A maker of small workshop compressors needs an air-cooled cylinder head, complete with its valves, for a single-stage machine with two cylinders. Garages run it all day. When the receiver is full, the shaft must go on turning without delivering air. A pilot valve on the machine sends compressed air as the signal.

Users clean the valves about every 2,000 hours, without loosening the head joint. A valve refitted upside down must show before the machine starts.

The block, pipework and head bolts exist. Measured from the centre of the joint face, with X along the cylinders, Y towards the inlet side and Z up:
- Cylinders: 64 mm bore, 50 mm stroke, at X ±41. The head gasket is open to 74 mm round each.
- M8 bolts at (±82.5, ±34) and (0, ±28.5).
- Inlet at the back, outlet at the front: 1/2-14 NPT, at X 0, Z 23.
- Pilot line: 1/4 in tube, compression joint with 7/16-24 nut.

The head stands in the flywheel fan's draught. Air leaves at up to 200 °C and carries oil mist.

| Target | Limit |
|---|---|
| Volume | 1,000 a year |
| Works cost | €150 assembled; tooling €20,000 in all |
| Size over everything | 210 x 140 x 120 mm high |
| Mass | 5.5 kg |
| Pressure | 8 bar working, 16 bar proof |
| Mean air speed through an open valve at 900 rpm | 45 m/s at most |
| Pressure difference that opens a valve | 0.1 bar at most |
| Pilot air | works from 4.1 to 8 bar |
| Life of the unloading parts | 200,000 operations |

# The design

## What the cylinders ask for

A 64 mm bore has 3,217 mm² of area. At 900 rpm and 50 mm stroke the mean piston speed is 1.5 m/s, so 45 m/s through a valve needs 3,217 × 1.5 / 45 = 107 mm² of open area.

Three load cases matter: 16 bar in the casting, 8 bar across a shut valve, and 8 bar of pilot air on the unloading parts. Heat reaches all of them.

## Four layout choices

| Question | Chosen | Turned down | Why it loses |
|---|---|---|---|
| Valves | four ring valves in screwed pockets | reed plate under the head | fewer pieces, but cleaning it breaks the head joint |
| Running without delivery | hold both suction valves open | shut the common inlet | one actuator, but the cylinders pull a vacuum and draw oil past the rings |
| Head | cored iron casting | block drilled from solid | a 186 x 109 x 44.5 mm blank weighs 6.5 kg, and an 18 mm gallery along the valve row cuts into the middle bolt hole |
| Head material | grey iron | aluminium | lighter and a better conductor, but its threads would creep under the valve clamps at 200 °C |

Valve centres are at Y ±24. A 24 mm throat there reaches 36 mm from the cylinder's axis, just inside the gasket's 37 mm. The bore's edge covers part of each throat, but about 390 mm² lies over the bore.

## A bolt behind each port

Each middle bolt stands in line with a port. The galleries therefore run round a 17 mm column with the 9 mm bolt hole in it. The port drill stops 3 mm short of that hole.

The gallery roof is 5 mm thick and 40 mm wide. As a clamped strip at 16 bar it carries 1.6 × 40² / (2 × 5²) = 51 MPa, against about 200 MPa for grey iron. Sixteen cross ribs and three long fins, 4 mm thick at the top, stand 5 mm above the deck.

## One valve, used both ways up

Suction and discharge use the same seat, disc, spring and guard, so each piece is made 4,000 times a year. The disc is 26 x 14 x 0.8 mm and lifts 1.2 mm. The lift opens about 129 mm²: 98 round the outside and 31 at the bore, where flutes open the guard's hub. The seat's slots give 155 mm², or 132 in a suction valve with the unloading prongs standing in them.

The spring presses with 0.18 N/mm × 6.6 mm = 1.2 N. Over the seat's 251 mm² channel that is 0.05 bar.

The centre screw is threaded through the seat as well as locked by a nut. If the nut is lost, that thread still holds the screw.

As drawn, every screw's head faces the cylinder, so a discharge valve turned over into a suction pocket fits, but its screw's end stands 25 − 6 − 9.5 − 4.5 = 5 mm below the joint face, where the piston can strike it. Before release the discharge valves' screws must be turned round, head on the guard, and their nuts, which then hang over the cylinder, must be staked.

A 26 mm guard can't enter the 24 mm discharge throat. With that valve upside down, the cap stops 5.5 mm off its gasket. Over an inverted suction valve the unloader's piston stands 14.7 mm high and the cover won't close.

## Clamping and sealing kept apart

One cap that clamped the valve and sealed the pocket would have to meet two gaskets at once. Instead a threaded cage clamps the valve. At 80 Nm an M36 x 1.5 thread gives about 15 kN, or 80 MPa on the copper; 8 bar under the seat lifts with only 735 N. The cap or unloader body then screws on the cage's end as a lock nut, with its own gasket.

## Force from 4.1 bar

A sliding piston seal would drag and wear in the heat, so a diaphragm drives each unloader. Its chamber is 30 mm wide and its piston head 20 mm, which act like 25 mm: 491 mm².

At 4.1 bar it pushes with 200 N. The springs take 31 N, and the same pressure in the cylinder holds the disc shut with 130 N, so 39 N remain. Against a higher cylinder pressure the disc waits for the next suction stroke.

Three prongs cross 0.8 mm of clearance and press the disc 1.2 mm down on to its guard. The piston keeps 0.4 mm of spare travel, so the guard takes the load.

At 8 bar the prongs share 393 − 31 = 362 N. The roots of the finger piece's prongs are its weak place: I estimate 480 MPa there if the tips slide, against a fatigue limit near 560 MPa. That needs an endurance test.

## Materials and processes

Sand patterns and cores suit 1,000 a year and cost less to make than permanent moulds.

| Piece | Material | Process and what it asks |
|---|---|---|
| Head | cast iron | sand cast round two cores, milled: draft, fillets, machining stock |
| Caps, unloader bodies | cast iron | sand cast with a core, turned: land and thread in one chucking |
| Covers | cast iron | sand cast, milled: flat screw seats |
| Cages | 11SMnPb30 | turned, broached, drilled, blackened: unbroken foot ring |
| Seats, guards | 16MnCr5 | turned, milled, case-hardened, ground; seats lapped |
| Discs | 301 spring strip | laser cut, tumbled, lapped: plain ring |
| Finger pieces | C45, 1.5 mm | laser cut, bent, hardened: 2.25 mm inside bend radius |
| Pistons | brass C360 | turned |
| Diaphragms | FKM with knitted ply | cut on a steel-rule die: closed holes |
| Springs | chrome-silicon wire | coiled, closed ends |
| Gaskets | copper | cut from 0.5 mm sheet |
| Link tube | copper, 6 x 1 mm | bent on one 9.5 mm former |

Screws, locknuts, tee, elbow, tube nuts and ferrules are bought. The tee takes the pilot line and the link tube feeds the second unloader.

## Order of assembly

1. Pressure-test the head.
2. Build each valve on its screw, head on the guard (the model still has the discharge screws the other way round), lock it, stake the nut if it is a discharge valve, and check that the disc is free.
3. Lay in gaskets and valves: suction guards down, discharge guards up.
4. Screw down the cages, then the caps on their gaskets.
5. Add return springs, finger pieces and unloader bodies, then pistons, diaphragms and covers.
6. Fit tee, elbow and link tube, then the pilot ferrule and nut.
7. Test, mask the base and ports, and paint.

## Check against the brief

| Target | Result | Verdict |
|---|---|---|
| Volume | sand casting, bar work and cut sheet suit 1,000 a year | met |
| Cost and tooling | served by sand patterns, one valve for all four places and bought fittings | not costed; castings, machining and patterns must be priced before release |
| Size | about 186 x 121 x 108 mm, over tube and nuts | met |
| Mass | about 4.8 kg | met |
| 8 and 16 bar | 51 MPa in the roof | to be tested |
| Air speed | about 37 m/s through 129 mm² | met |
| Opening pressure | 0.05 bar | met |
| Pilot air | 200 N against 161 N at 4.1 bar; 362 N on the finger piece at 8 bar | met at 4.1 bar; 8 bar to be tested |
| 200,000 operations | finger piece is critical | to be tested |
| Air at 200 °C, oil mist | FKM diaphragms, chrome-silicon springs, copper gaskets | not shown; the diaphragms' temperature must be measured in all-day running |
| Cleaning | valves come out from above | met |
| Inverted valve | cap or cover can't close, except over a discharge valve turned over into a suction pocket | not met until all four screws stand alike |
| Block and pilot line | 9 mm holes on the given bolt centres; 7/16-24 nut | met |
| Inlet and outlet threads | 1/2-14 NPT on the given centres; only drawn parallel, at the mean diameter of the taper | met |

Weak spots:
- The deep pockets leave about 12 cm³ of clearance a cylinder, 7.5% of the swept 161 cm³. At 8 bar its re-expansion costs about a third of the intake: 0.075 × (9^(1/1.3) − 1) = 0.33. The brief sets no delivery, so the buyer must still say whether the rest is enough; if not, guards and screws must be shortened, so that wells and throats can get shallower.
- Under each suction well the head gasket's edge bears on a lip only 2 mm thick. Its bending under the bolts' load has yet to be worked out, and the lip thickened if it is too weak.
- The discharge caps hold on about 5.6 mm of thread, under four turns. At 110 Nm it carries about 20 kN: 20,000 / (0.75 × π × 36 × 5.6) = 42 MPa in shear, which grey iron bears.
- Hot and cool galleries share one wall, which warms the intake.
- The copper settles, so the cages need tightening and locking again after the first warm run, and after the first one on any new gaskets fitted at cleaning; the instructions must say so.

design.py (build123d, millimetres) builds the pieces and their assembly, and ends with product, the parts list, where each made piece names the folder of its shop programs. Its other words: bodies: what moves as one, the first standing still; joins: how the copies of a body hold; joints: a tree, each at 0 in the pose drawn; stops: copies that meet at the end of a range; followers: pushed along until they touch; springs: their two ends; order: each copy with the way it comes from, and how far; show: about six seconds of the product at work; part_of: the larger machine; yearly: how many are made in a year; spec: the ratings, loads, sizes and flows of such a product.

FILE: design.py
"""Air-cooled head of a twin-cylinder compressor: four ring valves and two diaphragm unloaders."""
from math import radians, sqrt, tan

from build123d import *


# Head, outside
LENGTH, WIDTH, SIDE_L, END_W, FLANGE_T, CORNER_R = 186, 109, 140, 78, 6.5, 10
CHEST_L, CHEST_W, DECK_Z = 138, 99, 37
RIB_T, RIB_Z, RIB_PITCH, RIB_R = 4, 42, 16.7, 6
FIN_L, FIN_PITCH, FIN_R = 175, 18, 18
DRAFT, ROOT_R, EDGE_R = 1, 3, 1.5
VALVE_X, VALVE_Y, BOSS_D, BOSS_Z = 41, 24, 48.5, 44.5
BOLT_D, END_BOLT_X, END_BOLT_Y, MID_BOLT_Y = 9, 82.5, 34, 28.5
BOLT_BOSS_D, BOLT_BOSS_Z = 21, 43
PORT_Z, BARREL_D = 23, 37
PORT_D, PORT_PITCH = 20.8, 1.814  # 1/2-14 NPT, 21.22 at the mouth; drawn parallel, at the mean of its taper
# Head, inside
PORT_DRILL, PORT_WALL_Y, PORT_THREAD_Y, PORT_FLOOR_Y = 18.25, 40.5, 36.5, 36  # 23/32 in drill; the wall takes all 13.6 of the pipe's make-up
GALLERY_W, GALLERY_FLOOR, GALLERY_ROOF, COLUMN_D, PORT_BOSS_W = 40, 12, 32, 17, 60
POCKET_D, POCKET_DEPTH, FUNNEL_D, FUNNEL_H, RAMP_FROM, RAMP_TO = 34.5, 4, 39, 1.5, 12, 20
SUCTION_LEDGE, DISCHARGE_LEDGE = 13.5, 9.5
# No guard passes a throat: a discharge valve can't seat upside down, and a suction guard can't fall out of its well
THROAT_D, WELL_D, WELL_Z = 24, 30, 2
THREAD_D, THREAD_PITCH, MOUTH_D = 36, 1.5, 37  # ISO M36 x 1.5

# Ring valve: its seat lies on the gasket, with the guard below for suction and above for discharge
VALVE_D, SEAT_T, RECESS_DEPTH, BREAK = 34.2, 6, 1, 0.3
SLOT_R, SLOT_W, SLOT_ARC, SLOTS, CHANNEL_W, CHANNEL_DEPTH = 10, 3, 85, 3, 4, 1.5
DISC_D, DISC_BORE, DISC_T, LIFT = 26, 14, 0.8, 1.2
GUARD_D, GUARD_T, SPRING_SEAT, STOP_D, HUB_D, HUB_LEAD, GUARD_R = 26, 9.5, 8.2, 21, 13.7, 0.8, 0.5
FLUTE_R, FLUTE_D, FLUTES, GUARD_HOLE, SINK_D = 6.5, 4.2, 6, 5.3, 5.8
VALVE_SPRING = dict(wire=0.8, outer=23.2, active_coils=2, free_length=14, fitted_length=SPRING_SEAT - DISC_T)
# Cage: screwed down on the valve by a 24 mm hexagon key, to 80 Nm, and again after the first warm run
CAGE_H, CAGE_AF, CAGE_PILOT, LEAD_IN = 36.5, 24.1, 24.5, 1
SKIRT_D, SKIRT_H, SKIRT_BORE, SKIRT_DEPTH, WINDOW_D, WINDOW_Z, WINDOWS = 34, 12, 29, 14, 9, 6.5, 6
# Caps and unloader bodies are the cages' lock nuts, drawn down on their own gaskets to 110 Nm
LAND_BORE, LAND_BEVEL, RELIEF_D, RELIEF_W, CAP_SOCKET, BODY_SOCKET = 39, 30, 36.5, 3, 11, 13
GASKET_T, CAP_GASKET_BORE = 0.5, 36.3

# Cap
CAP_D, SHOULDER_H, CAP_H, CAP_AF = 45, 17, 31, 31.7  # for a 32 mm spanner
HOLLOW_D, CAP_WALL = 21, 5.5
CAP_TURNS = (3, 28)
# Unloader
NECK_D, NECK_H, NECK_BEVEL, GROOVE_D, GROOVE_W, BODY_H = 43, 19, 1, 39, 3, 35
SQUARE, CORNERS_D, CORNERS_FOOT_D, CORNER_BLEND, SCREW_R = 45, 56, 48.5, 6, 22
UNLOADER_TURNS = (-17, -27)
COVER_T, DOME_D, DOME_TOP_D, DOME_H = 8, 30, 15, 3
SCREW_HOLE, SPOT_D, SPOT_Z = 5.5, 10, 7.5  # spot faces under the screw heads
DIAPHRAGM_T, DIAPHRAGM_LIP, DIAPHRAGM_HOLE, SQUEEZE = 1, 1.5, 5.2, 0.2  # squeezed between flat faces by the cover screws, at 1.5 Nm
PIPE_D, PIPE_PITCH = 9.9, 0.941  # 1/8-27 NPT, 10.24 at the mouth; drawn parallel, at the mean of its taper
# Unloader, inside
CHAMBER_D, CHAMBER_H, CHAMBER_EDGE, PAD_D, PAD_BORE, AIRWAY_W = 30, 2, 0.8, 17, 11, 5
GUIDE_D, VENT_D, VENT_R = 12, 3, 10
TAP_DRILL, TAP_DEPTH, DRILL_DEPTH = 4.2, 9, 11
PISTON_D, PISTON_T, STEM_D, PIN_D, PIN_L = 20, 4, 11.94, 9, 4.5
FINGER_R, FINGER_T, FINGER_W, FINGER_H, FINGER_BEND, FINGER_HUB, FINGER_HOLE, FINGER_GAP = 9.8, 1.5, 5, 23, 2.25, 13.5, 9.2, 0.8
FINGER_BLEND = FINGER_T / 2  # from hub to prong; it runs out before the bend
STROKE, SPARE_STROKE = FINGER_GAP + LIFT, 0.4  # the prongs hold the disc on its guard before the piston bottoms
RETURN_SPRING = dict(wire=1.2, outer=12.2, active_coils=3, free_length=20,  # on the free spring the prongs already stand in their slots
                     fitted_length=FINGER_GAP + FINGER_H - FINGER_T - SEAT_T)
# Screws: ISO 4017 M5, ISO 7042 M5
SCREW_D, SCREW_THREAD, SCREW_AF, SCREW_HEAD, LOCKNUT_H, COVER_SCREW_L, VALVE_SCREW_L = 5, 0.8, 8, 3.5, 5, 16, 25

# Pilot line: compression fittings for 1/4 in tube, with 7/16-24 nuts; places are counted from the fitting's stem
PILOT_D, UNION_D, UNION_PITCH, UNION_END, SOCKET_FLOOR, AIR_D = 6.35, 11.11, 1.058, 15.5, 9.5, 4.5
BLOCK, TEE_L, ELBOW_L, RISE, STEM_OUT, STEM_IN = 12, 19, 14, 9, 2, 6
NUT_AF, NUT_AT, NUT_L, NUT_FLARE, FERRULE_D, FERRULE_AT, FERRULE_L = 12.7, 11, 11.5, 9.4, 8.4, 13.5, 6
TUBE_D, TUBE_WALL, TUBE_R = 6, 1, 9.5  # the link is stock 6 mm tube in reducing sleeves, on the tightest bend that it bears

# Heights in the head
SUCTION_Z, DISCHARGE_Z = SUCTION_LEDGE + GASKET_T, DISCHARGE_LEDGE + GASKET_T + SEAT_T  # the sealing faces
SUCTION_TOP = SUCTION_Z + SEAT_T
CAP_Z = BOSS_Z + GASKET_T
FINGER_Z = SUCTION_Z + FINGER_GAP + FINGER_H
DIAPHRAGM_Z = CAP_Z + BODY_H
PISTON_L = DIAPHRAGM_Z - FINGER_Z
COVER_Z = DIAPHRAGM_Z + DIAPHRAGM_T - SQUEEZE
TUBE_Z = COVER_Z + COVER_T + DOME_H + RISE

SUCTION = [(-VALVE_X, VALVE_Y), (VALVE_X, VALVE_Y)]
DISCHARGE = [(-VALVE_X, -VALVE_Y), (VALVE_X, -VALVE_Y)]
MID_BOLTS = [(0, -MID_BOLT_Y), (0, MID_BOLT_Y)]
QUARTERS = [(1, 1), (-1, 1), (-1, -1), (1, -1)]
END_BOLTS = [(i * END_BOLT_X, j * END_BOLT_Y) for i, j in QUARTERS]
COVER_SCREWS = [(SCREW_R, 0), (0, SCREW_R), (-SCREW_R, 0), (0, -SCREW_R)]
TUBE_PATH = [(-VALVE_X, VALVE_Y + SOCKET_FLOOR, TUBE_Z),
             (-VALVE_X, 53.5, TUBE_Z),
             (-32, 62, 80),
             (VALVE_X, 64, TUBE_Z),
             (VALVE_X, VALVE_Y + SOCKET_FLOOR, TUBE_Z)]

UP = (Align.CENTER, Align.CENTER, Align.MIN)
DOWN = (Align.CENTER, Align.CENTER, Align.MAX)
CUT = Mode.SUBTRACT


def head_envelope():
    """The outline in which flange, ribs and fins end."""
    with BuildPart() as envelope:
        with BuildSketch() as plan:
            Polygon(*[(i * x / 2, j * y / 2) for i, j in QUARTERS for x, y in [(LENGTH, END_W), (SIDE_L, WIDTH)][::i * j]])
            fillet(plan.vertices(), CORNER_R)
        extrude(amount=RIB_Z)
        draft(envelope.faces().filter_by(Plane.XY, reverse=True), Plane.XY, DRAFT)
        fillet(envelope.edges().group_by(Axis.Z)[-1], RIB_R)
        with BuildSketch(Plane.XZ):
            RectangleRounded(FIN_L + 2, 2 * RIB_Z, FIN_R)
            Rectangle(2 * LENGTH, RIB_Z)
        extrude(amount=WIDTH, both=True, mode=Mode.INTERSECT)
    return envelope.part


def head_casting():
    """The head's outside, without holes: one quarter, mirrored."""
    envelope = head_envelope()
    quarter = Box(LENGTH / 2 + 10, WIDTH / 2 + 5, 2 * BOSS_Z, align=Align.MIN)
    foot = RIB_T + 2 * RIB_Z * tan(radians(DRAFT))
    with BuildPart() as chest:
        Box(CHEST_L, CHEST_W, DECK_Z, align=UP)
        draft(chest.faces().filter_by(Plane.XY, reverse=True), Plane.XY, DRAFT)
        fillet(chest.edges().group_by(Axis.Z)[-1], ROOT_R)
    with BuildPart() as valve_bosses:
        with BuildSketch(Plane.XY.offset(PORT_Z)) as plan:
            with Locations(SUCTION[1], DISCHARGE[1]):
                Circle(BOSS_D / 2)
            fillet(plan.vertices().filter_by_position(Axis.Y, -1, 1), ROOT_R + 1)
        extrude(amount=BOSS_Z - PORT_Z)
        draft(valve_bosses.faces().filter_by(Plane.XY, reverse=True), Plane.XY.offset(PORT_Z), 2 * DRAFT)
        add(chest)
        fillet(valve_bosses.edges(Select.NEW), ROOT_R)
    with BuildPart() as port_boss:
        with BuildSketch(Plane.XZ.offset(-MID_BOLT_Y)), Locations((0, PORT_Z)):
            Circle(BARREL_D / 2)
        extrude(amount=-WIDTH / 2)
        split(bisect_by=Plane((0, WIDTH / 2, 0), z_dir=(0, -1, -tan(radians(DRAFT)))))
        fillet(port_boss.faces().sort_by(Axis.Y)[-1].edges(), EDGE_R - 0.5)
        fillet(port_boss.faces().sort_by(Axis.Y)[0].edges(), RIB_R)
        split(bisect_by=Plane.XY.offset(DECK_Z - 2))
    with BuildPart() as head:
        add(chest)
        Box(2 * LENGTH, 2 * WIDTH, FLANGE_T, align=UP)
        Box(2 * RIB_PITCH, 2 * WIDTH, DECK_Z, align=UP)  # port pad
        with BuildSketch(), Locations((0, 0), (0, FIN_PITCH)):
            SlotOverall(FIN_L, foot)
        extrude(amount=BOSS_Z, taper=DRAFT)
        with BuildSketch(), Locations([(k * RIB_PITCH, FIN_PITCH) for k in range(1, 5)]):
            Rectangle(foot, WIDTH / 2, align=(Align.CENTER, Align.MIN))
        extrude(amount=BOSS_Z, taper=DRAFT)
        add(quarter, mode=Mode.INTERSECT)
        fillet(head.edges().filter_by(lambda edge: edge.is_interior), ROOT_R)
        add(envelope, mode=Mode.INTERSECT)
        fillet(head.edges(Select.NEW).filter_by(lambda edge: min(edge @ 0.5) > 0.01), EDGE_R)
        add(port_boss.part & quarter)
        fillet(head.edges(Select.NEW).filter_by(lambda edge: (edge @ 0.5).X > 0.01 and (edge @ 0.5).Z > DECK_Z - 0.1), 2)
        add(valve_bosses.part & quarter)
        mirror(about=Plane.XZ)  # the inlet side, like the outlet side
        mirror(about=Plane.YZ)  # the far end, like the near one
        with Locations((0, 0, BOLT_BOSS_Z)), Locations(MID_BOLTS):
            Cone(BOLT_BOSS_D / 2 + 1, BOLT_BOSS_D / 2, BOLT_BOSS_Z - GALLERY_ROOF, align=DOWN)
    return head.part


def gallery(ledge):
    """The cored room that joins two pockets to their port, round the bolt's column; funnels lead the valves in"""
    mouth, nose_y = ledge + POCKET_DEPTH, PORT_WALL_Y - ROOT_R
    nose_x = sqrt((COLUMN_D / 2 + ROOT_R) ** 2 - (nose_y - MID_BOLT_Y) ** 2)
    with BuildPart() as room:
        with BuildSketch(Plane.XY.offset(GALLERY_FLOOR)) as plan:
            with Locations((0, VALVE_Y)):
                SlotCenterToCenter(2 * VALVE_X, GALLERY_W)
            with Locations((0, PORT_WALL_Y + 5)):  # the port's inner boss
                Trapezoid(PORT_BOSS_W, 10, 30, rotation=180, mode=CUT)
            fillet(plan.vertices().filter_by_position(Axis.X, -PORT_D, PORT_D), RIB_R)
            with Locations((0, MID_BOLT_Y)):
                Circle(COLUMN_D / 2, mode=CUT)
            # a web from boss to column spares thin sand; the port's drill takes it out
            Polygon((0, MID_BOLT_Y), (nose_x, nose_y), (nose_x, WIDTH / 2), (-nose_x, WIDTH / 2), (-nose_x, nose_y), align=None, mode=CUT)
            with Locations((nose_x, nose_y), (-nose_x, nose_y)):
                Circle(ROOT_R)
        extrude(amount=GALLERY_ROOF - GALLERY_FLOOR)
        draft(room.faces().filter_by(Plane.XY, reverse=True), Plane.XY.offset(GALLERY_ROOF), -DRAFT)
        with BuildSketch(Plane.XZ) as ramps:  # the floor rises from the port to the pockets' mouths
            Polygon((0, GALLERY_FLOOR), (RAMP_FROM, GALLERY_FLOOR), (RAMP_TO, mouth), (CHEST_L / 2, mouth), (CHEST_L / 2, 0), (0, 0), align=None)
            fillet(ramps.vertices().filter_by_position(Axis.X, 1, VALVE_X), RIB_R)
            mirror(about=Plane.YZ)
        extrude(amount=WIDTH, both=True, mode=CUT)
        fillet(room.faces().filter_by(lambda face: abs(face.normal_at().Z) < 0.1).edges().filter_by(lambda edge: abs((edge % 0.5).Z) < 0.9), 2.5)
        with Locations((0, 0, mouth - FUNNEL_H)), Locations(SUCTION):
            Cone(POCKET_D / 2, FUNNEL_D / 2, FUNNEL_H + 1, align=UP)
    return room.part


def make_head():
    casting, rooms = head_casting(), [gallery(SUCTION_LEDGE), Rot(Z=180) * gallery(DISCHARGE_LEDGE)]
    with BuildPart() as head:
        add(casting)
        add(rooms, mode=CUT)
        with Locations(Pos(Z=BOSS_Z)):
            with Locations(SUCTION):
                CounterBoreHole(WELL_D / 2, POCKET_D / 2, BOSS_Z - SUCTION_LEDGE, BOSS_Z - WELL_Z)
            with Locations(DISCHARGE):
                Hole(POCKET_D / 2, BOSS_Z - DISCHARGE_LEDGE)
            with Locations(SUCTION + DISCHARGE):
                Hole(THROAT_D / 2)
                CounterSinkHole(THREAD_D / 2, MOUTH_D / 2, BOSS_Z - PORT_Z, 90)
        with Locations(END_BOLTS + MID_BOLTS):
            Hole(BOLT_D / 2)
        with Locations([Plane((0, side * WIDTH / 2, PORT_Z), z_dir=(0, side, 0)) for side in (-1, 1)]):
            CounterBoreHole(PORT_DRILL / 2, PORT_D / 2, WIDTH / 2 - PORT_THREAD_Y, WIDTH / 2 - PORT_FLOOR_Y)
    return head.part


def turned(*outline):
    """A round body about Z from its half section (diameter, z)."""
    with BuildPart() as body:
        with BuildSketch(Plane.XZ):
            Polygon(*[(d / 2, z) for d, z in outline], align=None)
        revolve(axis=Axis.Z)
    return body.part


def ring(outer, bore, height):
    with BuildPart() as body:
        Cylinder(outer / 2, height, align=UP)
        Hole(bore / 2)
    return body.part


def hexagon(flats, height):
    """A nut's or screw head's hexagon, its corners chamfered at 30 degrees."""
    drop = flats / 8 * tan(radians(30))
    crown = turned((0, 0), (flats - 0.1, 0), (1.25 * flats, drop), (1.25 * flats, height - drop), (flats - 0.1, height), (0, height))
    with BuildPart() as body:
        with BuildSketch():
            RegularPolygon(flats / 2, 6, major_radius=False)
        extrude(amount=height)
        add(crown, mode=Mode.INTERSECT)
    return body.part


def socket(depth):
    """The thread for a cage, above a foot at z = 0; the bevel leaves a narrow land for the gasket"""
    bevel, relief = (LAND_BORE - THREAD_D) / 2 * tan(radians(LAND_BEVEL)), depth - RELIEF_W
    return turned((0, 0), (LAND_BORE, 0), (THREAD_D, bevel), (THREAD_D, relief), (RELIEF_D, relief), (RELIEF_D, depth), (0, depth))


def clipped_square(side, blend):
    """The outline of an unloader's cover or diaphragm."""
    with BuildSketch() as outline:
        Rectangle(side, side, rotation=45)
        Circle(CORNERS_D / 2, mode=Mode.INTERSECT)
        fillet(outline.vertices(), blend)
    return outline.sketch


def cap_casting():
    with BuildPart() as cap:
        with BuildSketch():
            Circle(CAP_D / 2)
        extrude(amount=SHOULDER_H, taper=2)
        fillet(cap.edges().group_by(Axis.Z)[-1], EDGE_R)
        with BuildSketch(Plane.XY.offset(SHOULDER_H - 1)) as plan:
            RegularPolygon(CAP_AF / 2, 6, major_radius=False)
            fillet(plan.vertices(), 2.5)
        extrude(amount=CAP_H - SHOULDER_H + 1, taper=1.5)
        fillet(cap.edges(Select.NEW), 2)
        fillet(cap.edges().group_by(Axis.Z)[-1], 1)
    return cap.part


def cap_hollow():
    """The cored room that keeps the hexagon's walls even"""
    with BuildPart() as hollow:
        Cylinder(HOLLOW_D / 2, CAP_H - CAP_WALL, align=UP)
        fillet(hollow.edges().group_by(Axis.Z)[-1], ROOT_R)
    return hollow.part


def make_cap():
    casting, rooms = cap_casting(), [socket(CAP_SOCKET), cap_hollow()]
    with BuildPart() as cap:
        add(casting)
        add(rooms, mode=CUT)
    return cap.part


def unloader_flange():
    with BuildPart() as flange, Locations((0, 0, NECK_H)):
        Cone(CORNERS_FOOT_D / 2, CORNERS_D / 2, BODY_H - NECK_H, align=UP)
        Box(SQUARE, SQUARE, BODY_H, rotation=(0, 0, 45), mode=Mode.INTERSECT)
        fillet(flange.edges().filter_by_position(Axis.Z, NECK_H + 1, BODY_H - 1), CORNER_BLEND)
    return flange.part


def make_unloader_body():
    flange, room = unloader_flange(), socket(BODY_SOCKET)
    groove = NECK_H - GROOVE_W
    neck = turned((0, 0), (NECK_D, 0), (NECK_D, groove - NECK_BEVEL), (NECK_D - 2 * NECK_BEVEL, groove),
                  (GROOVE_D, groove), (GROOVE_D, NECK_H), (0, NECK_H))
    with BuildPart() as body:
        add([flange, neck])
        add(room, mode=CUT)
        with Locations((0, 0, BODY_H)):
            CounterBoreHole(GUIDE_D / 2, CHAMBER_D / 2, PISTON_T + STROKE + SPARE_STROKE)
            fillet(body.faces().sort_by(Axis.Z)[-1].inner_wires()[0].edges(), CHAMBER_EDGE)
            with Locations((VENT_R, 0)):  # vents the diaphragm's underside to the inlet
                Hole(VENT_D / 2)
            with Locations(COVER_SCREWS):
                CounterBoreHole(TAP_DRILL / 2, SCREW_D / 2, TAP_DEPTH, DRILL_DEPTH)
    return body.part


def cover_casting():
    outline = clipped_square(SQUARE, CORNER_BLEND)
    with BuildPart() as cover:
        with BuildSketch():
            add(outline)
        extrude(amount=COVER_T)
        draft(cover.faces().filter_by(Plane.XY, reverse=True), Plane.XY, 2)
        fillet(cover.edges().group_by(Axis.Z)[-1], 1)
        with Locations((0, 0, COVER_T)):
            Cone(DOME_D / 2, DOME_TOP_D / 2, DOME_H, align=UP)
        fillet(cover.edges().group_by(Axis.Z)[-1], 6)
    return cover.part


def make_cover():
    casting = cover_casting()
    with BuildPart() as cover:
        add(casting)
        Hole(CHAMBER_D / 2, SQUEEZE)
        with BuildSketch():  # air chamber round a slotted pad that stops the diaphragm
            Circle(CHAMBER_D / 2)
            Circle(PAD_D / 2, mode=CUT)
            Circle(PAD_BORE / 2)
            Rectangle(PAD_D + 2, AIRWAY_W)
        extrude(amount=CHAMBER_H, mode=CUT)
        Hole(PIPE_D / 2)
        with Locations((0, 0, COVER_T)), Locations(COVER_SCREWS):
            CounterBoreHole(SCREW_HOLE / 2, SPOT_D / 2, COVER_T - SPOT_Z)
    return cover.part


def make_diaphragm():
    outline = clipped_square(SQUARE + 2 * DIAPHRAGM_LIP, EDGE_R)
    with BuildPart() as diaphragm:
        with BuildSketch():
            add(outline)
            with Locations(COVER_SCREWS):
                Circle(DIAPHRAGM_HOLE / 2, mode=CUT)
        extrude(amount=DIAPHRAGM_T)
    return diaphragm.part


def make_piston():
    with BuildPart() as piston:
        Cylinder(PISTON_D / 2, PISTON_T, align=DOWN)
        fillet(piston.edges().group_by(Axis.Z)[-1], EDGE_R)
        Cylinder(STEM_D / 2, PISTON_L, align=DOWN)
        Cylinder(PIN_D / 2, PISTON_L + PIN_L, align=DOWN)
        chamfer(piston.edges().group_by(Axis.Z)[0], LEAD_IN)
    return piston.part


def make_fingers():
    with BuildPart() as prong:
        with BuildSketch(Plane.XZ):
            for inset, mode in ((0, Mode.ADD), (FINGER_T, CUT)):
                with Locations((0, -FINGER_H)):
                    RectangleRounded(2 * (FINGER_R - inset) + FINGER_T, 2 * (FINGER_H - inset), FINGER_BEND + FINGER_T - inset, mode=mode)
            Rectangle(VALVE_D, FINGER_H, align=(Align.MIN, Align.MAX), mode=Mode.INTERSECT)
        extrude(amount=FINGER_W / 2, both=True)
    with BuildPart() as fingers:
        Cylinder(FINGER_HUB / 2, FINGER_T, align=DOWN)
        with PolarLocations(0, SLOTS):
            add(prong)
        fillet(fingers.edges().filter_by(Axis.Z).group_by(Axis.Z)[-1], FINGER_BLEND)
        Hole(FINGER_HOLE / 2)
    return fingers.part


def arc_slot(radius, width, angle):
    with BuildSketch() as slot:
        with BuildLine(mode=Mode.PRIVATE):
            middle = CenterArc((0, 0), radius, -angle / 2, angle)
        SlotArc(middle, width)
    return slot.sketch


def make_seat():
    """The sealing face is z = 0. The screw is threaded through the seat, so it stays there without its nut."""
    slot = arc_slot(SLOT_R, SLOT_W, SLOT_ARC)
    with BuildPart() as seat:
        Cylinder(VALVE_D / 2, SEAT_T, align=DOWN)
        chamfer(seat.edges().filter_by(GeomType.CIRCLE), BREAK)
        with BuildSketch():
            Circle(SLOT_R + CHANNEL_W / 2)
            Circle(SLOT_R - CHANNEL_W / 2, mode=CUT)
        extrude(amount=-CHANNEL_DEPTH, mode=CUT)
        with BuildSketch(), PolarLocations(0, SLOTS):
            add(slot)
        extrude(amount=SEAT_T, both=True, mode=CUT)
        Hole(DISC_BORE / 2, RECESS_DEPTH)
        with Locations(Plane((0, 0, -SEAT_T), z_dir=(0, 0, -1))):
            CounterSinkHole(SCREW_D / 2, SINK_D / 2, counter_sink_angle=90)
    return seat.part


def make_guard():
    """The seat's face is z = 0. The hub's chamfer finds the disc and the seat's recess; air passes between its lands."""
    stop = DISC_T + LIFT
    blank = turned((0, -RECESS_DEPTH), (HUB_D - 2 * HUB_LEAD, -RECESS_DEPTH), (HUB_D, HUB_LEAD - RECESS_DEPTH), (HUB_D, stop),
                   (STOP_D, stop), (STOP_D, SPRING_SEAT), (GUARD_D, SPRING_SEAT), (GUARD_D, GUARD_T), (0, GUARD_T))
    with BuildPart() as guard:
        add(blank)
        fillet(guard.edges().filter_by_position(Axis.Z, SPRING_SEAT - 0.1, SPRING_SEAT + 0.1).filter_by(GeomType.CIRCLE).sort_by(SortBy.RADIUS)[0], GUARD_R)
        with PolarLocations(FLUTE_R, FLUTES):
            Hole(FLUTE_D / 2)
        with Locations((0, 0, GUARD_T)):
            CounterSinkHole(GUARD_HOLE / 2, SINK_D / 2, counter_sink_angle=90)
    return guard.part


def make_cage():
    blank = turned((0, 0), (SKIRT_D, 0), (SKIRT_D, SKIRT_H), (THREAD_D, SKIRT_H + LEAD_IN), (THREAD_D, CAGE_H - LEAD_IN),
                   (THREAD_D - 2 * LEAD_IN, CAGE_H), (0, CAGE_H))
    with BuildPart() as cage:
        add(blank)
        Hole(SKIRT_BORE / 2, SKIRT_DEPTH)
        chamfer(cage.edges().group_by(Axis.Z)[0], BREAK)
        with BuildSketch():
            RegularPolygon(CAGE_AF / 2, 6, major_radius=False)
            Circle(CAGE_PILOT / 2)
        extrude(amount=CAGE_H, mode=CUT)
        with Locations((0, 0, WINDOW_Z)), PolarLocations(SKIRT_D / 2, WINDOWS):
            Cylinder(WINDOW_D / 2, SKIRT_D / 2, rotation=(0, 90, 0), mode=CUT)
    return cage.part


def make_disc():
    return ring(DISC_D, DISC_BORE, DISC_T)


def make_valve_gasket():
    return ring(VALVE_D, WELL_D, GASKET_T)


def make_cap_gasket():
    return ring(NECK_D, CAP_GASKET_BORE, GASKET_T)


def make_spring(wire, outer, fitted_length, **coiling):
    return ring(outer, outer - 2 * wire, fitted_length)  # the room that the coils take


def make_link_tube():
    with BuildPart() as tube:
        with BuildLine() as path:
            FilletPolyline(*TUBE_PATH, radius=TUBE_R)
        with BuildSketch(Plane(TUBE_PATH[0], z_dir=(0, 1, 0))):
            Circle(TUBE_D / 2)
            Circle(TUBE_D / 2 - TUBE_WALL, mode=CUT)
        sweep(path=path.line)
    return tube.part


def make_screw(length):
    head = hexagon(SCREW_AF, SCREW_HEAD)
    with BuildPart() as screw:
        Cylinder(SCREW_D / 2, length, align=DOWN)
        chamfer(screw.edges().group_by(Axis.Z)[0], 0.6)
        add(head)
    return screw.part


def make_locknut():
    blank = hexagon(SCREW_AF, LOCKNUT_H)
    with BuildPart() as nut:
        add(blank)
        Hole(SCREW_D / 2)
    return nut.part


def olive():
    """A ferrule's outside, and so the seats in fitting and nut."""
    end = FERRULE_AT + FERRULE_L
    return turned((0, FERRULE_AT), (PILOT_D + 0.6, FERRULE_AT), (FERRULE_D, FERRULE_AT + 2), (FERRULE_D, end - 2), (PILOT_D + 0.6, end), (0, end))


def make_ferrule(bore):
    outside = olive()
    with BuildPart() as ferrule:
        add(outside)
        Hole(bore / 2, FERRULE_AT + FERRULE_L)
    return ferrule.part


def make_tube_nut():
    """Its flared mouth lets it run off the thread along the tube's bend."""
    blank, seat = hexagon(NUT_AF, NUT_L - 1), olive()
    with BuildPart() as nut:
        with Locations((0, 0, NUT_AT)):
            add(blank)
            Cylinder(UNION_D / 2, NUT_L, align=UP)
            Cylinder(UNION_D / 2, UNION_END + 1.5 - NUT_AT, align=UP, mode=CUT)
        with Locations((0, 0, NUT_AT + NUT_L)):
            CounterSinkHole(PILOT_D / 2 + 0.1, NUT_FLARE / 2, counter_sink_angle=60)
        add(seat, mode=CUT)
    return nut.part


def make_fitting(length, sides):
    """A bar-stock elbow or tee: tube ends along Y and a pipe thread below."""
    seat, elbow = olive(), len(sides) == 1
    with BuildPart() as fitting:
        with Locations((0, (length - BLOCK) / 2 if elbow else 0, BLOCK / 2)):
            Box(BLOCK, length, BLOCK / 2 + RISE - STEM_OUT, align=DOWN)
        if elbow:
            chamfer(fitting.edges().group_by(Axis.Z)[-1].sort_by(Axis.Y)[0], 1.5)
        chamfer(fitting.faces().filter_by(Plane.YZ).edges(), 0.4)
        Cylinder(PIPE_D / 2, RISE + STEM_IN, align=DOWN)
        with Locations([Rot(X=-90 * side) for side in sides]):
            Cylinder(UNION_D / 2, UNION_END, align=UP)
            with Locations((0, 0, UNION_END)):
                CounterBoreHole(AIR_D / 2, PILOT_D / 2 + 0.05, UNION_END - SOCKET_FLOOR, UNION_END + AIR_D / 2)
            add(seat, mode=CUT)
        Cylinder(AIR_D / 2 - 0.2, RISE + STEM_IN, align=DOWN, mode=CUT)
    return fitting.part


def places(stations, z, turns=(0, 0, 0, 0), flip=0):
    return [Pos(x, y, z) * Rot(flip, 0, turn) for (x, y), turn in zip(stations, turns)]


if __name__ == "__main__":
    gaskets = places(SUCTION, SUCTION_LEDGE) + places(DISCHARGE, DISCHARGE_LEDGE)
    valves = places(SUCTION, SUCTION_Z, flip=180) + places(DISCHARGE, DISCHARGE_Z)
    under_valves = places(SUCTION, SUCTION_Z - GUARD_T, flip=180) + places(DISCHARGE, DISCHARGE_Z - SEAT_T, flip=180)
    over_valves = places(SUCTION, SUCTION_TOP) + places(DISCHARGE, DISCHARGE_Z + GUARD_T)
    covers = places(SUCTION, COVER_Z, UNLOADER_TURNS)
    tee, elbow = Pos(*SUCTION[0], TUBE_Z), Pos(*SUCTION[1], TUBE_Z)
    unions = [tee * Rot(-90, 0, 30), elbow * Rot(-90, 0, 0), tee * Rot(90, 0, 15)]
    assembly = Compound(children=[
        Location() * make_head(),  # Head-1
        *[at * make_valve_gasket() for at in gaskets],  # Valve gasket
        *[at * make_seat() for at in valves],  # Valve seat
        *[at * make_disc() for at in valves],  # Valve disc
        *[at * Pos(Z=DISC_T) * make_spring(**VALVE_SPRING) for at in valves],  # Valve spring
        *[at * make_guard() for at in valves],  # Valve guard
        *[at * make_screw(VALVE_SCREW_L) for at in under_valves],  # Valve screw
        *[at * make_locknut() for at in over_valves],  # Locknut
        *[at * Pos(Z=GASKET_T + SEAT_T) * make_cage() for at in gaskets],  # Cage
        *[at * make_cap_gasket() for at in places(SUCTION + DISCHARGE, BOSS_Z)],  # Cap gasket
        *[at * make_cap() for at in places(DISCHARGE, CAP_Z, CAP_TURNS)],  # Discharge cap
        *[at * make_spring(**RETURN_SPRING) for at in places(SUCTION, SUCTION_TOP)],  # Return spring
        *[at * make_fingers() for at in places(SUCTION, FINGER_Z)],  # Finger piece
        *[at * make_unloader_body() for at in places(SUCTION, CAP_Z, UNLOADER_TURNS)],  # Unloader body
        *[at * make_piston() for at in places(SUCTION, DIAPHRAGM_Z)],  # Piston
        *[at * make_diaphragm() for at in places(SUCTION, DIAPHRAGM_Z, UNLOADER_TURNS)],  # Diaphragm
        *[at * make_cover() for at in covers],  # Unloader cover
        *[at * Pos(x, y, SPOT_Z) * make_screw(COVER_SCREW_L) for at in covers for x, y in COVER_SCREWS],  # Cover screw
        tee * make_fitting(TEE_L, (1, -1)),  # Tee-1
        elbow * make_fitting(ELBOW_L, (1,)),  # Elbow-1
        *[at * make_ferrule(TUBE_D) for at in unions[:2]],  # Ferrule
        unions[2] * make_ferrule(PILOT_D + 0.1),  # Pilot ferrule-1
        *[at * make_tube_nut() for at in unions],  # Tube nut
        Location() * make_link_tube(),  # Link tube-1
    ])


def thread(male, d, pitch, start, end):
    return {"male": male, "d": d, "pitch": pitch, "from": start, "to": end}


def fitting_threads(sides):
    return [thread(True, PIPE_D, PIPE_PITCH, [0, 0, STEM_OUT - RISE], [0, 0, -RISE - STEM_IN]),
            *[thread(True, UNION_D, UNION_PITCH, [0, side * TEE_L / 2, 0], [0, side * UNION_END, 0]) for side in sides]]


def put(piece, numbers, way=(0, 0, 1), travel=60):
    return {"put": [f"{piece}-{n}" for n in numbers], "from": way, "travel": travel}


def valve_steps(n):
    lowest, *stack = ("Valve guard", "Valve spring", "Valve disc", "Valve seat")[::1 if n in INLETS else -1]
    return [{"group": f"valve {n}", "steps": [{"put": [f"{lowest}-{n}"]}, *[put(piece, [n], travel=20) for piece in stack],
                                              put("Valve screw", [n], (0, 0, -1), 30), put("Locknut", [n], travel=15)]},
            {"put": [f"@valve {n}"], "from": [0, 0, 1], "travel": 60}]


BLUE, WORKING_BAR, TEST_BAR = "#1c2c5c paint", 8, 16
VALVES, INLETS, OUTLETS = (1, 2, 3, 4), (1, 2), (3, 4)
AT = dict(zip(VALVES, SUCTION + DISCHARGE))
POCKET_THREADS = [thread(False, THREAD_D, THREAD_PITCH, [*at, BOSS_Z], [*at, GALLERY_ROOF]) for at in AT.values()]
PORT_THREADS = [thread(False, PORT_D, PORT_PITCH, [0, side * WIDTH / 2, PORT_Z], [0, side * PORT_THREAD_Y, PORT_Z]) for side in (-1, 1)]
CAGE_THREAD = thread(True, THREAD_D, THREAD_PITCH, [0, 0, SKIRT_H], [0, 0, CAGE_H])
CAP_THREAD, BODY_THREAD = (thread(False, THREAD_D, THREAD_PITCH, [0, 0, 0], [0, 0, depth - RELIEF_W]) for depth in (CAP_SOCKET, BODY_SOCKET))
product = {
    "name": "Twin-cylinder compressor head with suction unloaders",
    "yearly": 1000,
    "part_of": "air compressor",
    "pieces": {
        "Head": {"folder": "head", "material": "cast iron", "finish": BLUE, "threads": POCKET_THREADS + PORT_THREADS},
        "Discharge cap": {"folder": "cap", "material": "cast iron", "finish": BLUE, "threads": [CAP_THREAD]},
        "Unloader body": {"folder": "unloader_body", "material": "cast iron", "finish": BLUE, "threads": [BODY_THREAD]},
        "Unloader cover": {"folder": "cover", "material": "cast iron", "finish": BLUE},
        "Cage": {"folder": "cage", "material": "free-cutting steel 11SMnPb30", "finish": "blackened steel", "threads": [CAGE_THREAD]},
        "Valve seat": {"folder": "seat", "material": "case-hardening steel 16MnCr5", "finish": "steel"},
        "Valve guard": {"folder": "guard", "material": "case-hardening steel 16MnCr5", "finish": "steel"},
        "Valve disc": {"folder": "disc", "material": "stainless spring steel 301", "finish": "stainless steel"},
        # Both springs are of chrome-silicon wire, which keeps its force at 200 C
        "Valve spring": {"folder": "valve_spring", "material": "spring steel", "finish": "steel"},
        "Return spring": {"folder": "return_spring", "material": "spring steel", "finish": "steel"},
        "Valve gasket": {"folder": "valve_gasket", "material": "copper", "finish": "copper"},
        "Cap gasket": {"folder": "cap_gasket", "material": "copper", "finish": "copper"},
        "Finger piece": {"folder": "fingers", "material": "steel C45", "finish": "steel"},
        "Piston": {"folder": "piston", "material": "brass C360", "finish": "brass"},
        # The diaphragm is cut from FKM sheet with a knitted ply, which stretches with the stroke; only its painted edge is blue
        "Diaphragm": {"folder": "diaphragm", "material": "rubber FKM", "finish": "#1c2c5c rubber"},
        "Link tube": {"folder": "link_tube", "material": "copper", "finish": BLUE},
        "Cover screw": {"bought": f"ISO4017 M{SCREW_D}x{COVER_SCREW_L}", "finish": BLUE},
        "Valve screw": {"bought": f"ISO4017 M{SCREW_D}x{VALVE_SCREW_L}"},
        "Locknut": {"bought": "all-metal locknut ISO 7042 M5", "material": "steel", "finish": "zinc steel", "grams": 1.4,
                    "threads": [thread(False, SCREW_D, SCREW_THREAD, [0, 0, 0], [0, 0, LOCKNUT_H])]},
        "Tee": {"bought": "compression branch tee, 1/4 in tube x 1/8 NPT", "material": "brass", "finish": BLUE, "grams": 28,
                "threads": fitting_threads((1, -1))},
        "Elbow": {"bought": "compression elbow, 1/4 in tube x 1/8 NPT", "material": "brass", "finish": BLUE, "grams": 26,
                  "threads": fitting_threads((1,))},
        "Tube nut": {"bought": "compression nut, 1/4 in tube", "material": "brass", "finish": BLUE, "grams": 6,
                     "threads": [thread(False, UNION_D, UNION_PITCH, [0, 0, NUT_AT], [0, 0, UNION_END + 1.5])]},
        "Ferrule": {"bought": "reducing compression sleeve, 1/4 in fitting to 6 mm tube", "material": "brass", "finish": "brass", "grams": 1},
        "Pilot ferrule": {"bought": "compression sleeve, 1/4 in tube", "material": "brass", "finish": BLUE, "grams": 1},
    },
    "bodies": {"head": ["Head-1"],
               **{f"disc {n}": [f"Valve disc-{n}"] for n in VALVES},
               **{f"piston {n}": [f"Piston-{n}"] for n in INLETS},
               **{f"fingers {n}": [f"Finger piece-{n}"] for n in INLETS}},
    # The nuts swage two ferrules; the third waits under its nut for the compressor's pilot line.
    # Cover screws are also set in thread-locking compound, and pipe threads in sealant
    "joins": [[f"Ferrule-{n}", "Link tube-1", "crimp"] for n in (1, 2)],
    "joints": [  # pistons and discs are also free to turn, and the prongs to the ends of their slots
        *[{"name": f"unload {n}", "type": "slide", "on": "head", "moves": f"piston {n}", "at": [*AT[n], DIAPHRAGM_Z],
           "axis": [0, 0, -1], "range": [0, STROKE]} for n in INLETS],
        *[{"name": f"push {n}", "type": "slide", "on": "head", "moves": f"fingers {n}", "at": [*AT[n], FINGER_Z],
           "axis": [0, 0, -1], "range": [0, STROKE]} for n in INLETS],
        *[{"name": f"lift {n}", "type": "slide", "on": "head", "moves": f"disc {n}", "at": [*AT[n], SUCTION_Z],
           "axis": [0, 0, -1], "range": [0, LIFT]} for n in INLETS],
        *[{"name": f"lift {n}", "type": "slide", "on": "head", "moves": f"disc {n}", "at": [*AT[n], DISCHARGE_Z],
           "axis": [0, 0, 1], "range": [0, LIFT]} for n in OUTLETS]],
    "stops": [
        *[{"joint": f"unload {n}", "at": 0, "between": [f"Piston-{n}", f"Diaphragm-{n}"]} for n in INLETS],
        *[{"joint": f"unload {n}", "at": STROKE, "between": [f"Piston-{n}", f"Finger piece-{n}"]} for n in INLETS],  # it stands on disc and guard
        *[{"joint": f"lift {n}", "at": 0, "between": [f"Valve disc-{n}", f"Valve seat-{n}"]} for n in VALVES],
        *[{"joint": f"lift {n}", "at": LIFT, "between": [f"Valve disc-{n}", f"Valve guard-{n}"]} for n in VALVES]],
    "followers": [  # the cylinder's suction also opens a suction disc, away from the prongs and on to its guard
        *[{"joint": f"push {n}", "between": [f"Finger piece-{n}", f"Piston-{n}"], "toward": -1} for n in INLETS],
        *[{"joint": f"lift {n}", "between": [f"Valve disc-{n}", f"Finger piece-{n}"], "toward": -1} for n in INLETS]],
    "springs": [
        *[{"copy": f"Valve spring-{n}", "from": ["head", [*AT[n], SUCTION_Z - SPRING_SEAT]],
           "to": [f"disc {n}", [*AT[n], SUCTION_Z - DISC_T]]} for n in INLETS],
        *[{"copy": f"Valve spring-{n}", "from": ["head", [*AT[n], DISCHARGE_Z + SPRING_SEAT]],
           "to": [f"disc {n}", [*AT[n], DISCHARGE_Z + DISC_T]]} for n in OUTLETS],
        *[{"copy": f"Return spring-{n}", "from": ["head", [*AT[n], SUCTION_TOP]],
           "to": [f"fingers {n}", [*AT[n], FINGER_Z - FINGER_T]]} for n in INLETS]],
    "order": [  # threaded pieces are screwed in
        {"put": ["Head-1"]}, put("Valve gasket", VALVES),
        *[step for n in VALVES for step in valve_steps(n)],
        put("Cage", VALVES), put("Cap gasket", VALVES), put("Discharge cap", (1, 2)),
        *[put(piece, INLETS) for piece in ("Return spring", "Finger piece", "Unloader body", "Piston", "Diaphragm", "Unloader cover")],
        put("Cover screw", range(1, 9), travel=25), put("Tee", [1], travel=20), put("Elbow", [1], travel=20),
        {"group": "link", "steps": [{"put": ["Link tube-1"]}, put("Tube nut", (1, 2), (0, -1, 0), 20), put("Ferrule", (1, 2), (0, -1, 0), 20)]},
        {"put": ["@link"], "from": [0, 1, 0], "travel": 20},
        put("Pilot ferrule", [1], (0, -1, 0), 15), put("Tube nut", [3], (0, -1, 0), 15)],
    "show": [
        *[{"move": {"lift 3": LIFT * k, "lift 4": LIFT * (1 - k)}, "seconds": 0.6} for k in (1, 0, 1, 0)],
        {"move": {"lift 4": 0, "unload 1": STROKE, "unload 2": STROKE}, "seconds": 1.8},
        {"move": {"unload 1": 0, "unload 2": 0}, "seconds": 1.8}],
    "spec": {
        "size": [LENGTH, None, None], "grams": 4800,
        "mates": [["Head-1", "1/2 NPT"], ["Unloader cover-1", "1/8 NPT"], ["Unloader cover-2", "1/8 NPT"]],
        "loads": [*[{"in": copy, "bar": TEST_BAR} for copy in ("Head-1", "Discharge cap-1", "Discharge cap-2")],
                  *[{"in": copy, "bar": WORKING_BAR} for copy in ("Unloader cover-1", "Unloader cover-2", "Link tube-1")],
                  *[{"joint": f"unload {n}", "newtons": 393} for n in INLETS]],  # working pressure on a diaphragm's effective 25 mm
        # The lowest pilot pressure, 4.1 bar, gives 200 N; the same pressure in the cylinder holds a disc shut with 130 N
        "work": [{"drive": f"unload {n}", "by": "fluid", "out": f"lift {n}", "travel": LIFT, "newtons": 130, "rated": 200} for n in INLETS],
        "flows": [  # each in the direction in which its shut disc holds the pressure: cylinder to inlet, and outlet to cylinder
            *[{"of": "air", "bar": WORKING_BAR, "in": [AT[n][0] + SLOT_R, VALVE_Y, 1], "out": [0, WIDTH / 2 - 3, PORT_Z],
               "open": {f"unload {n}": STROKE}, "shut": {f"unload {n}": 0}} for n in INLETS],
            *[{"of": "air", "bar": WORKING_BAR, "in": [0, 3 - WIDTH / 2, PORT_Z], "out": [AT[n][0] + SLOT_R, -VALVE_Y, 1],
               "open": {f"lift {n}": LIFT}, "shut": {f"lift {n}": 0}} for n in OUTLETS]]},
}
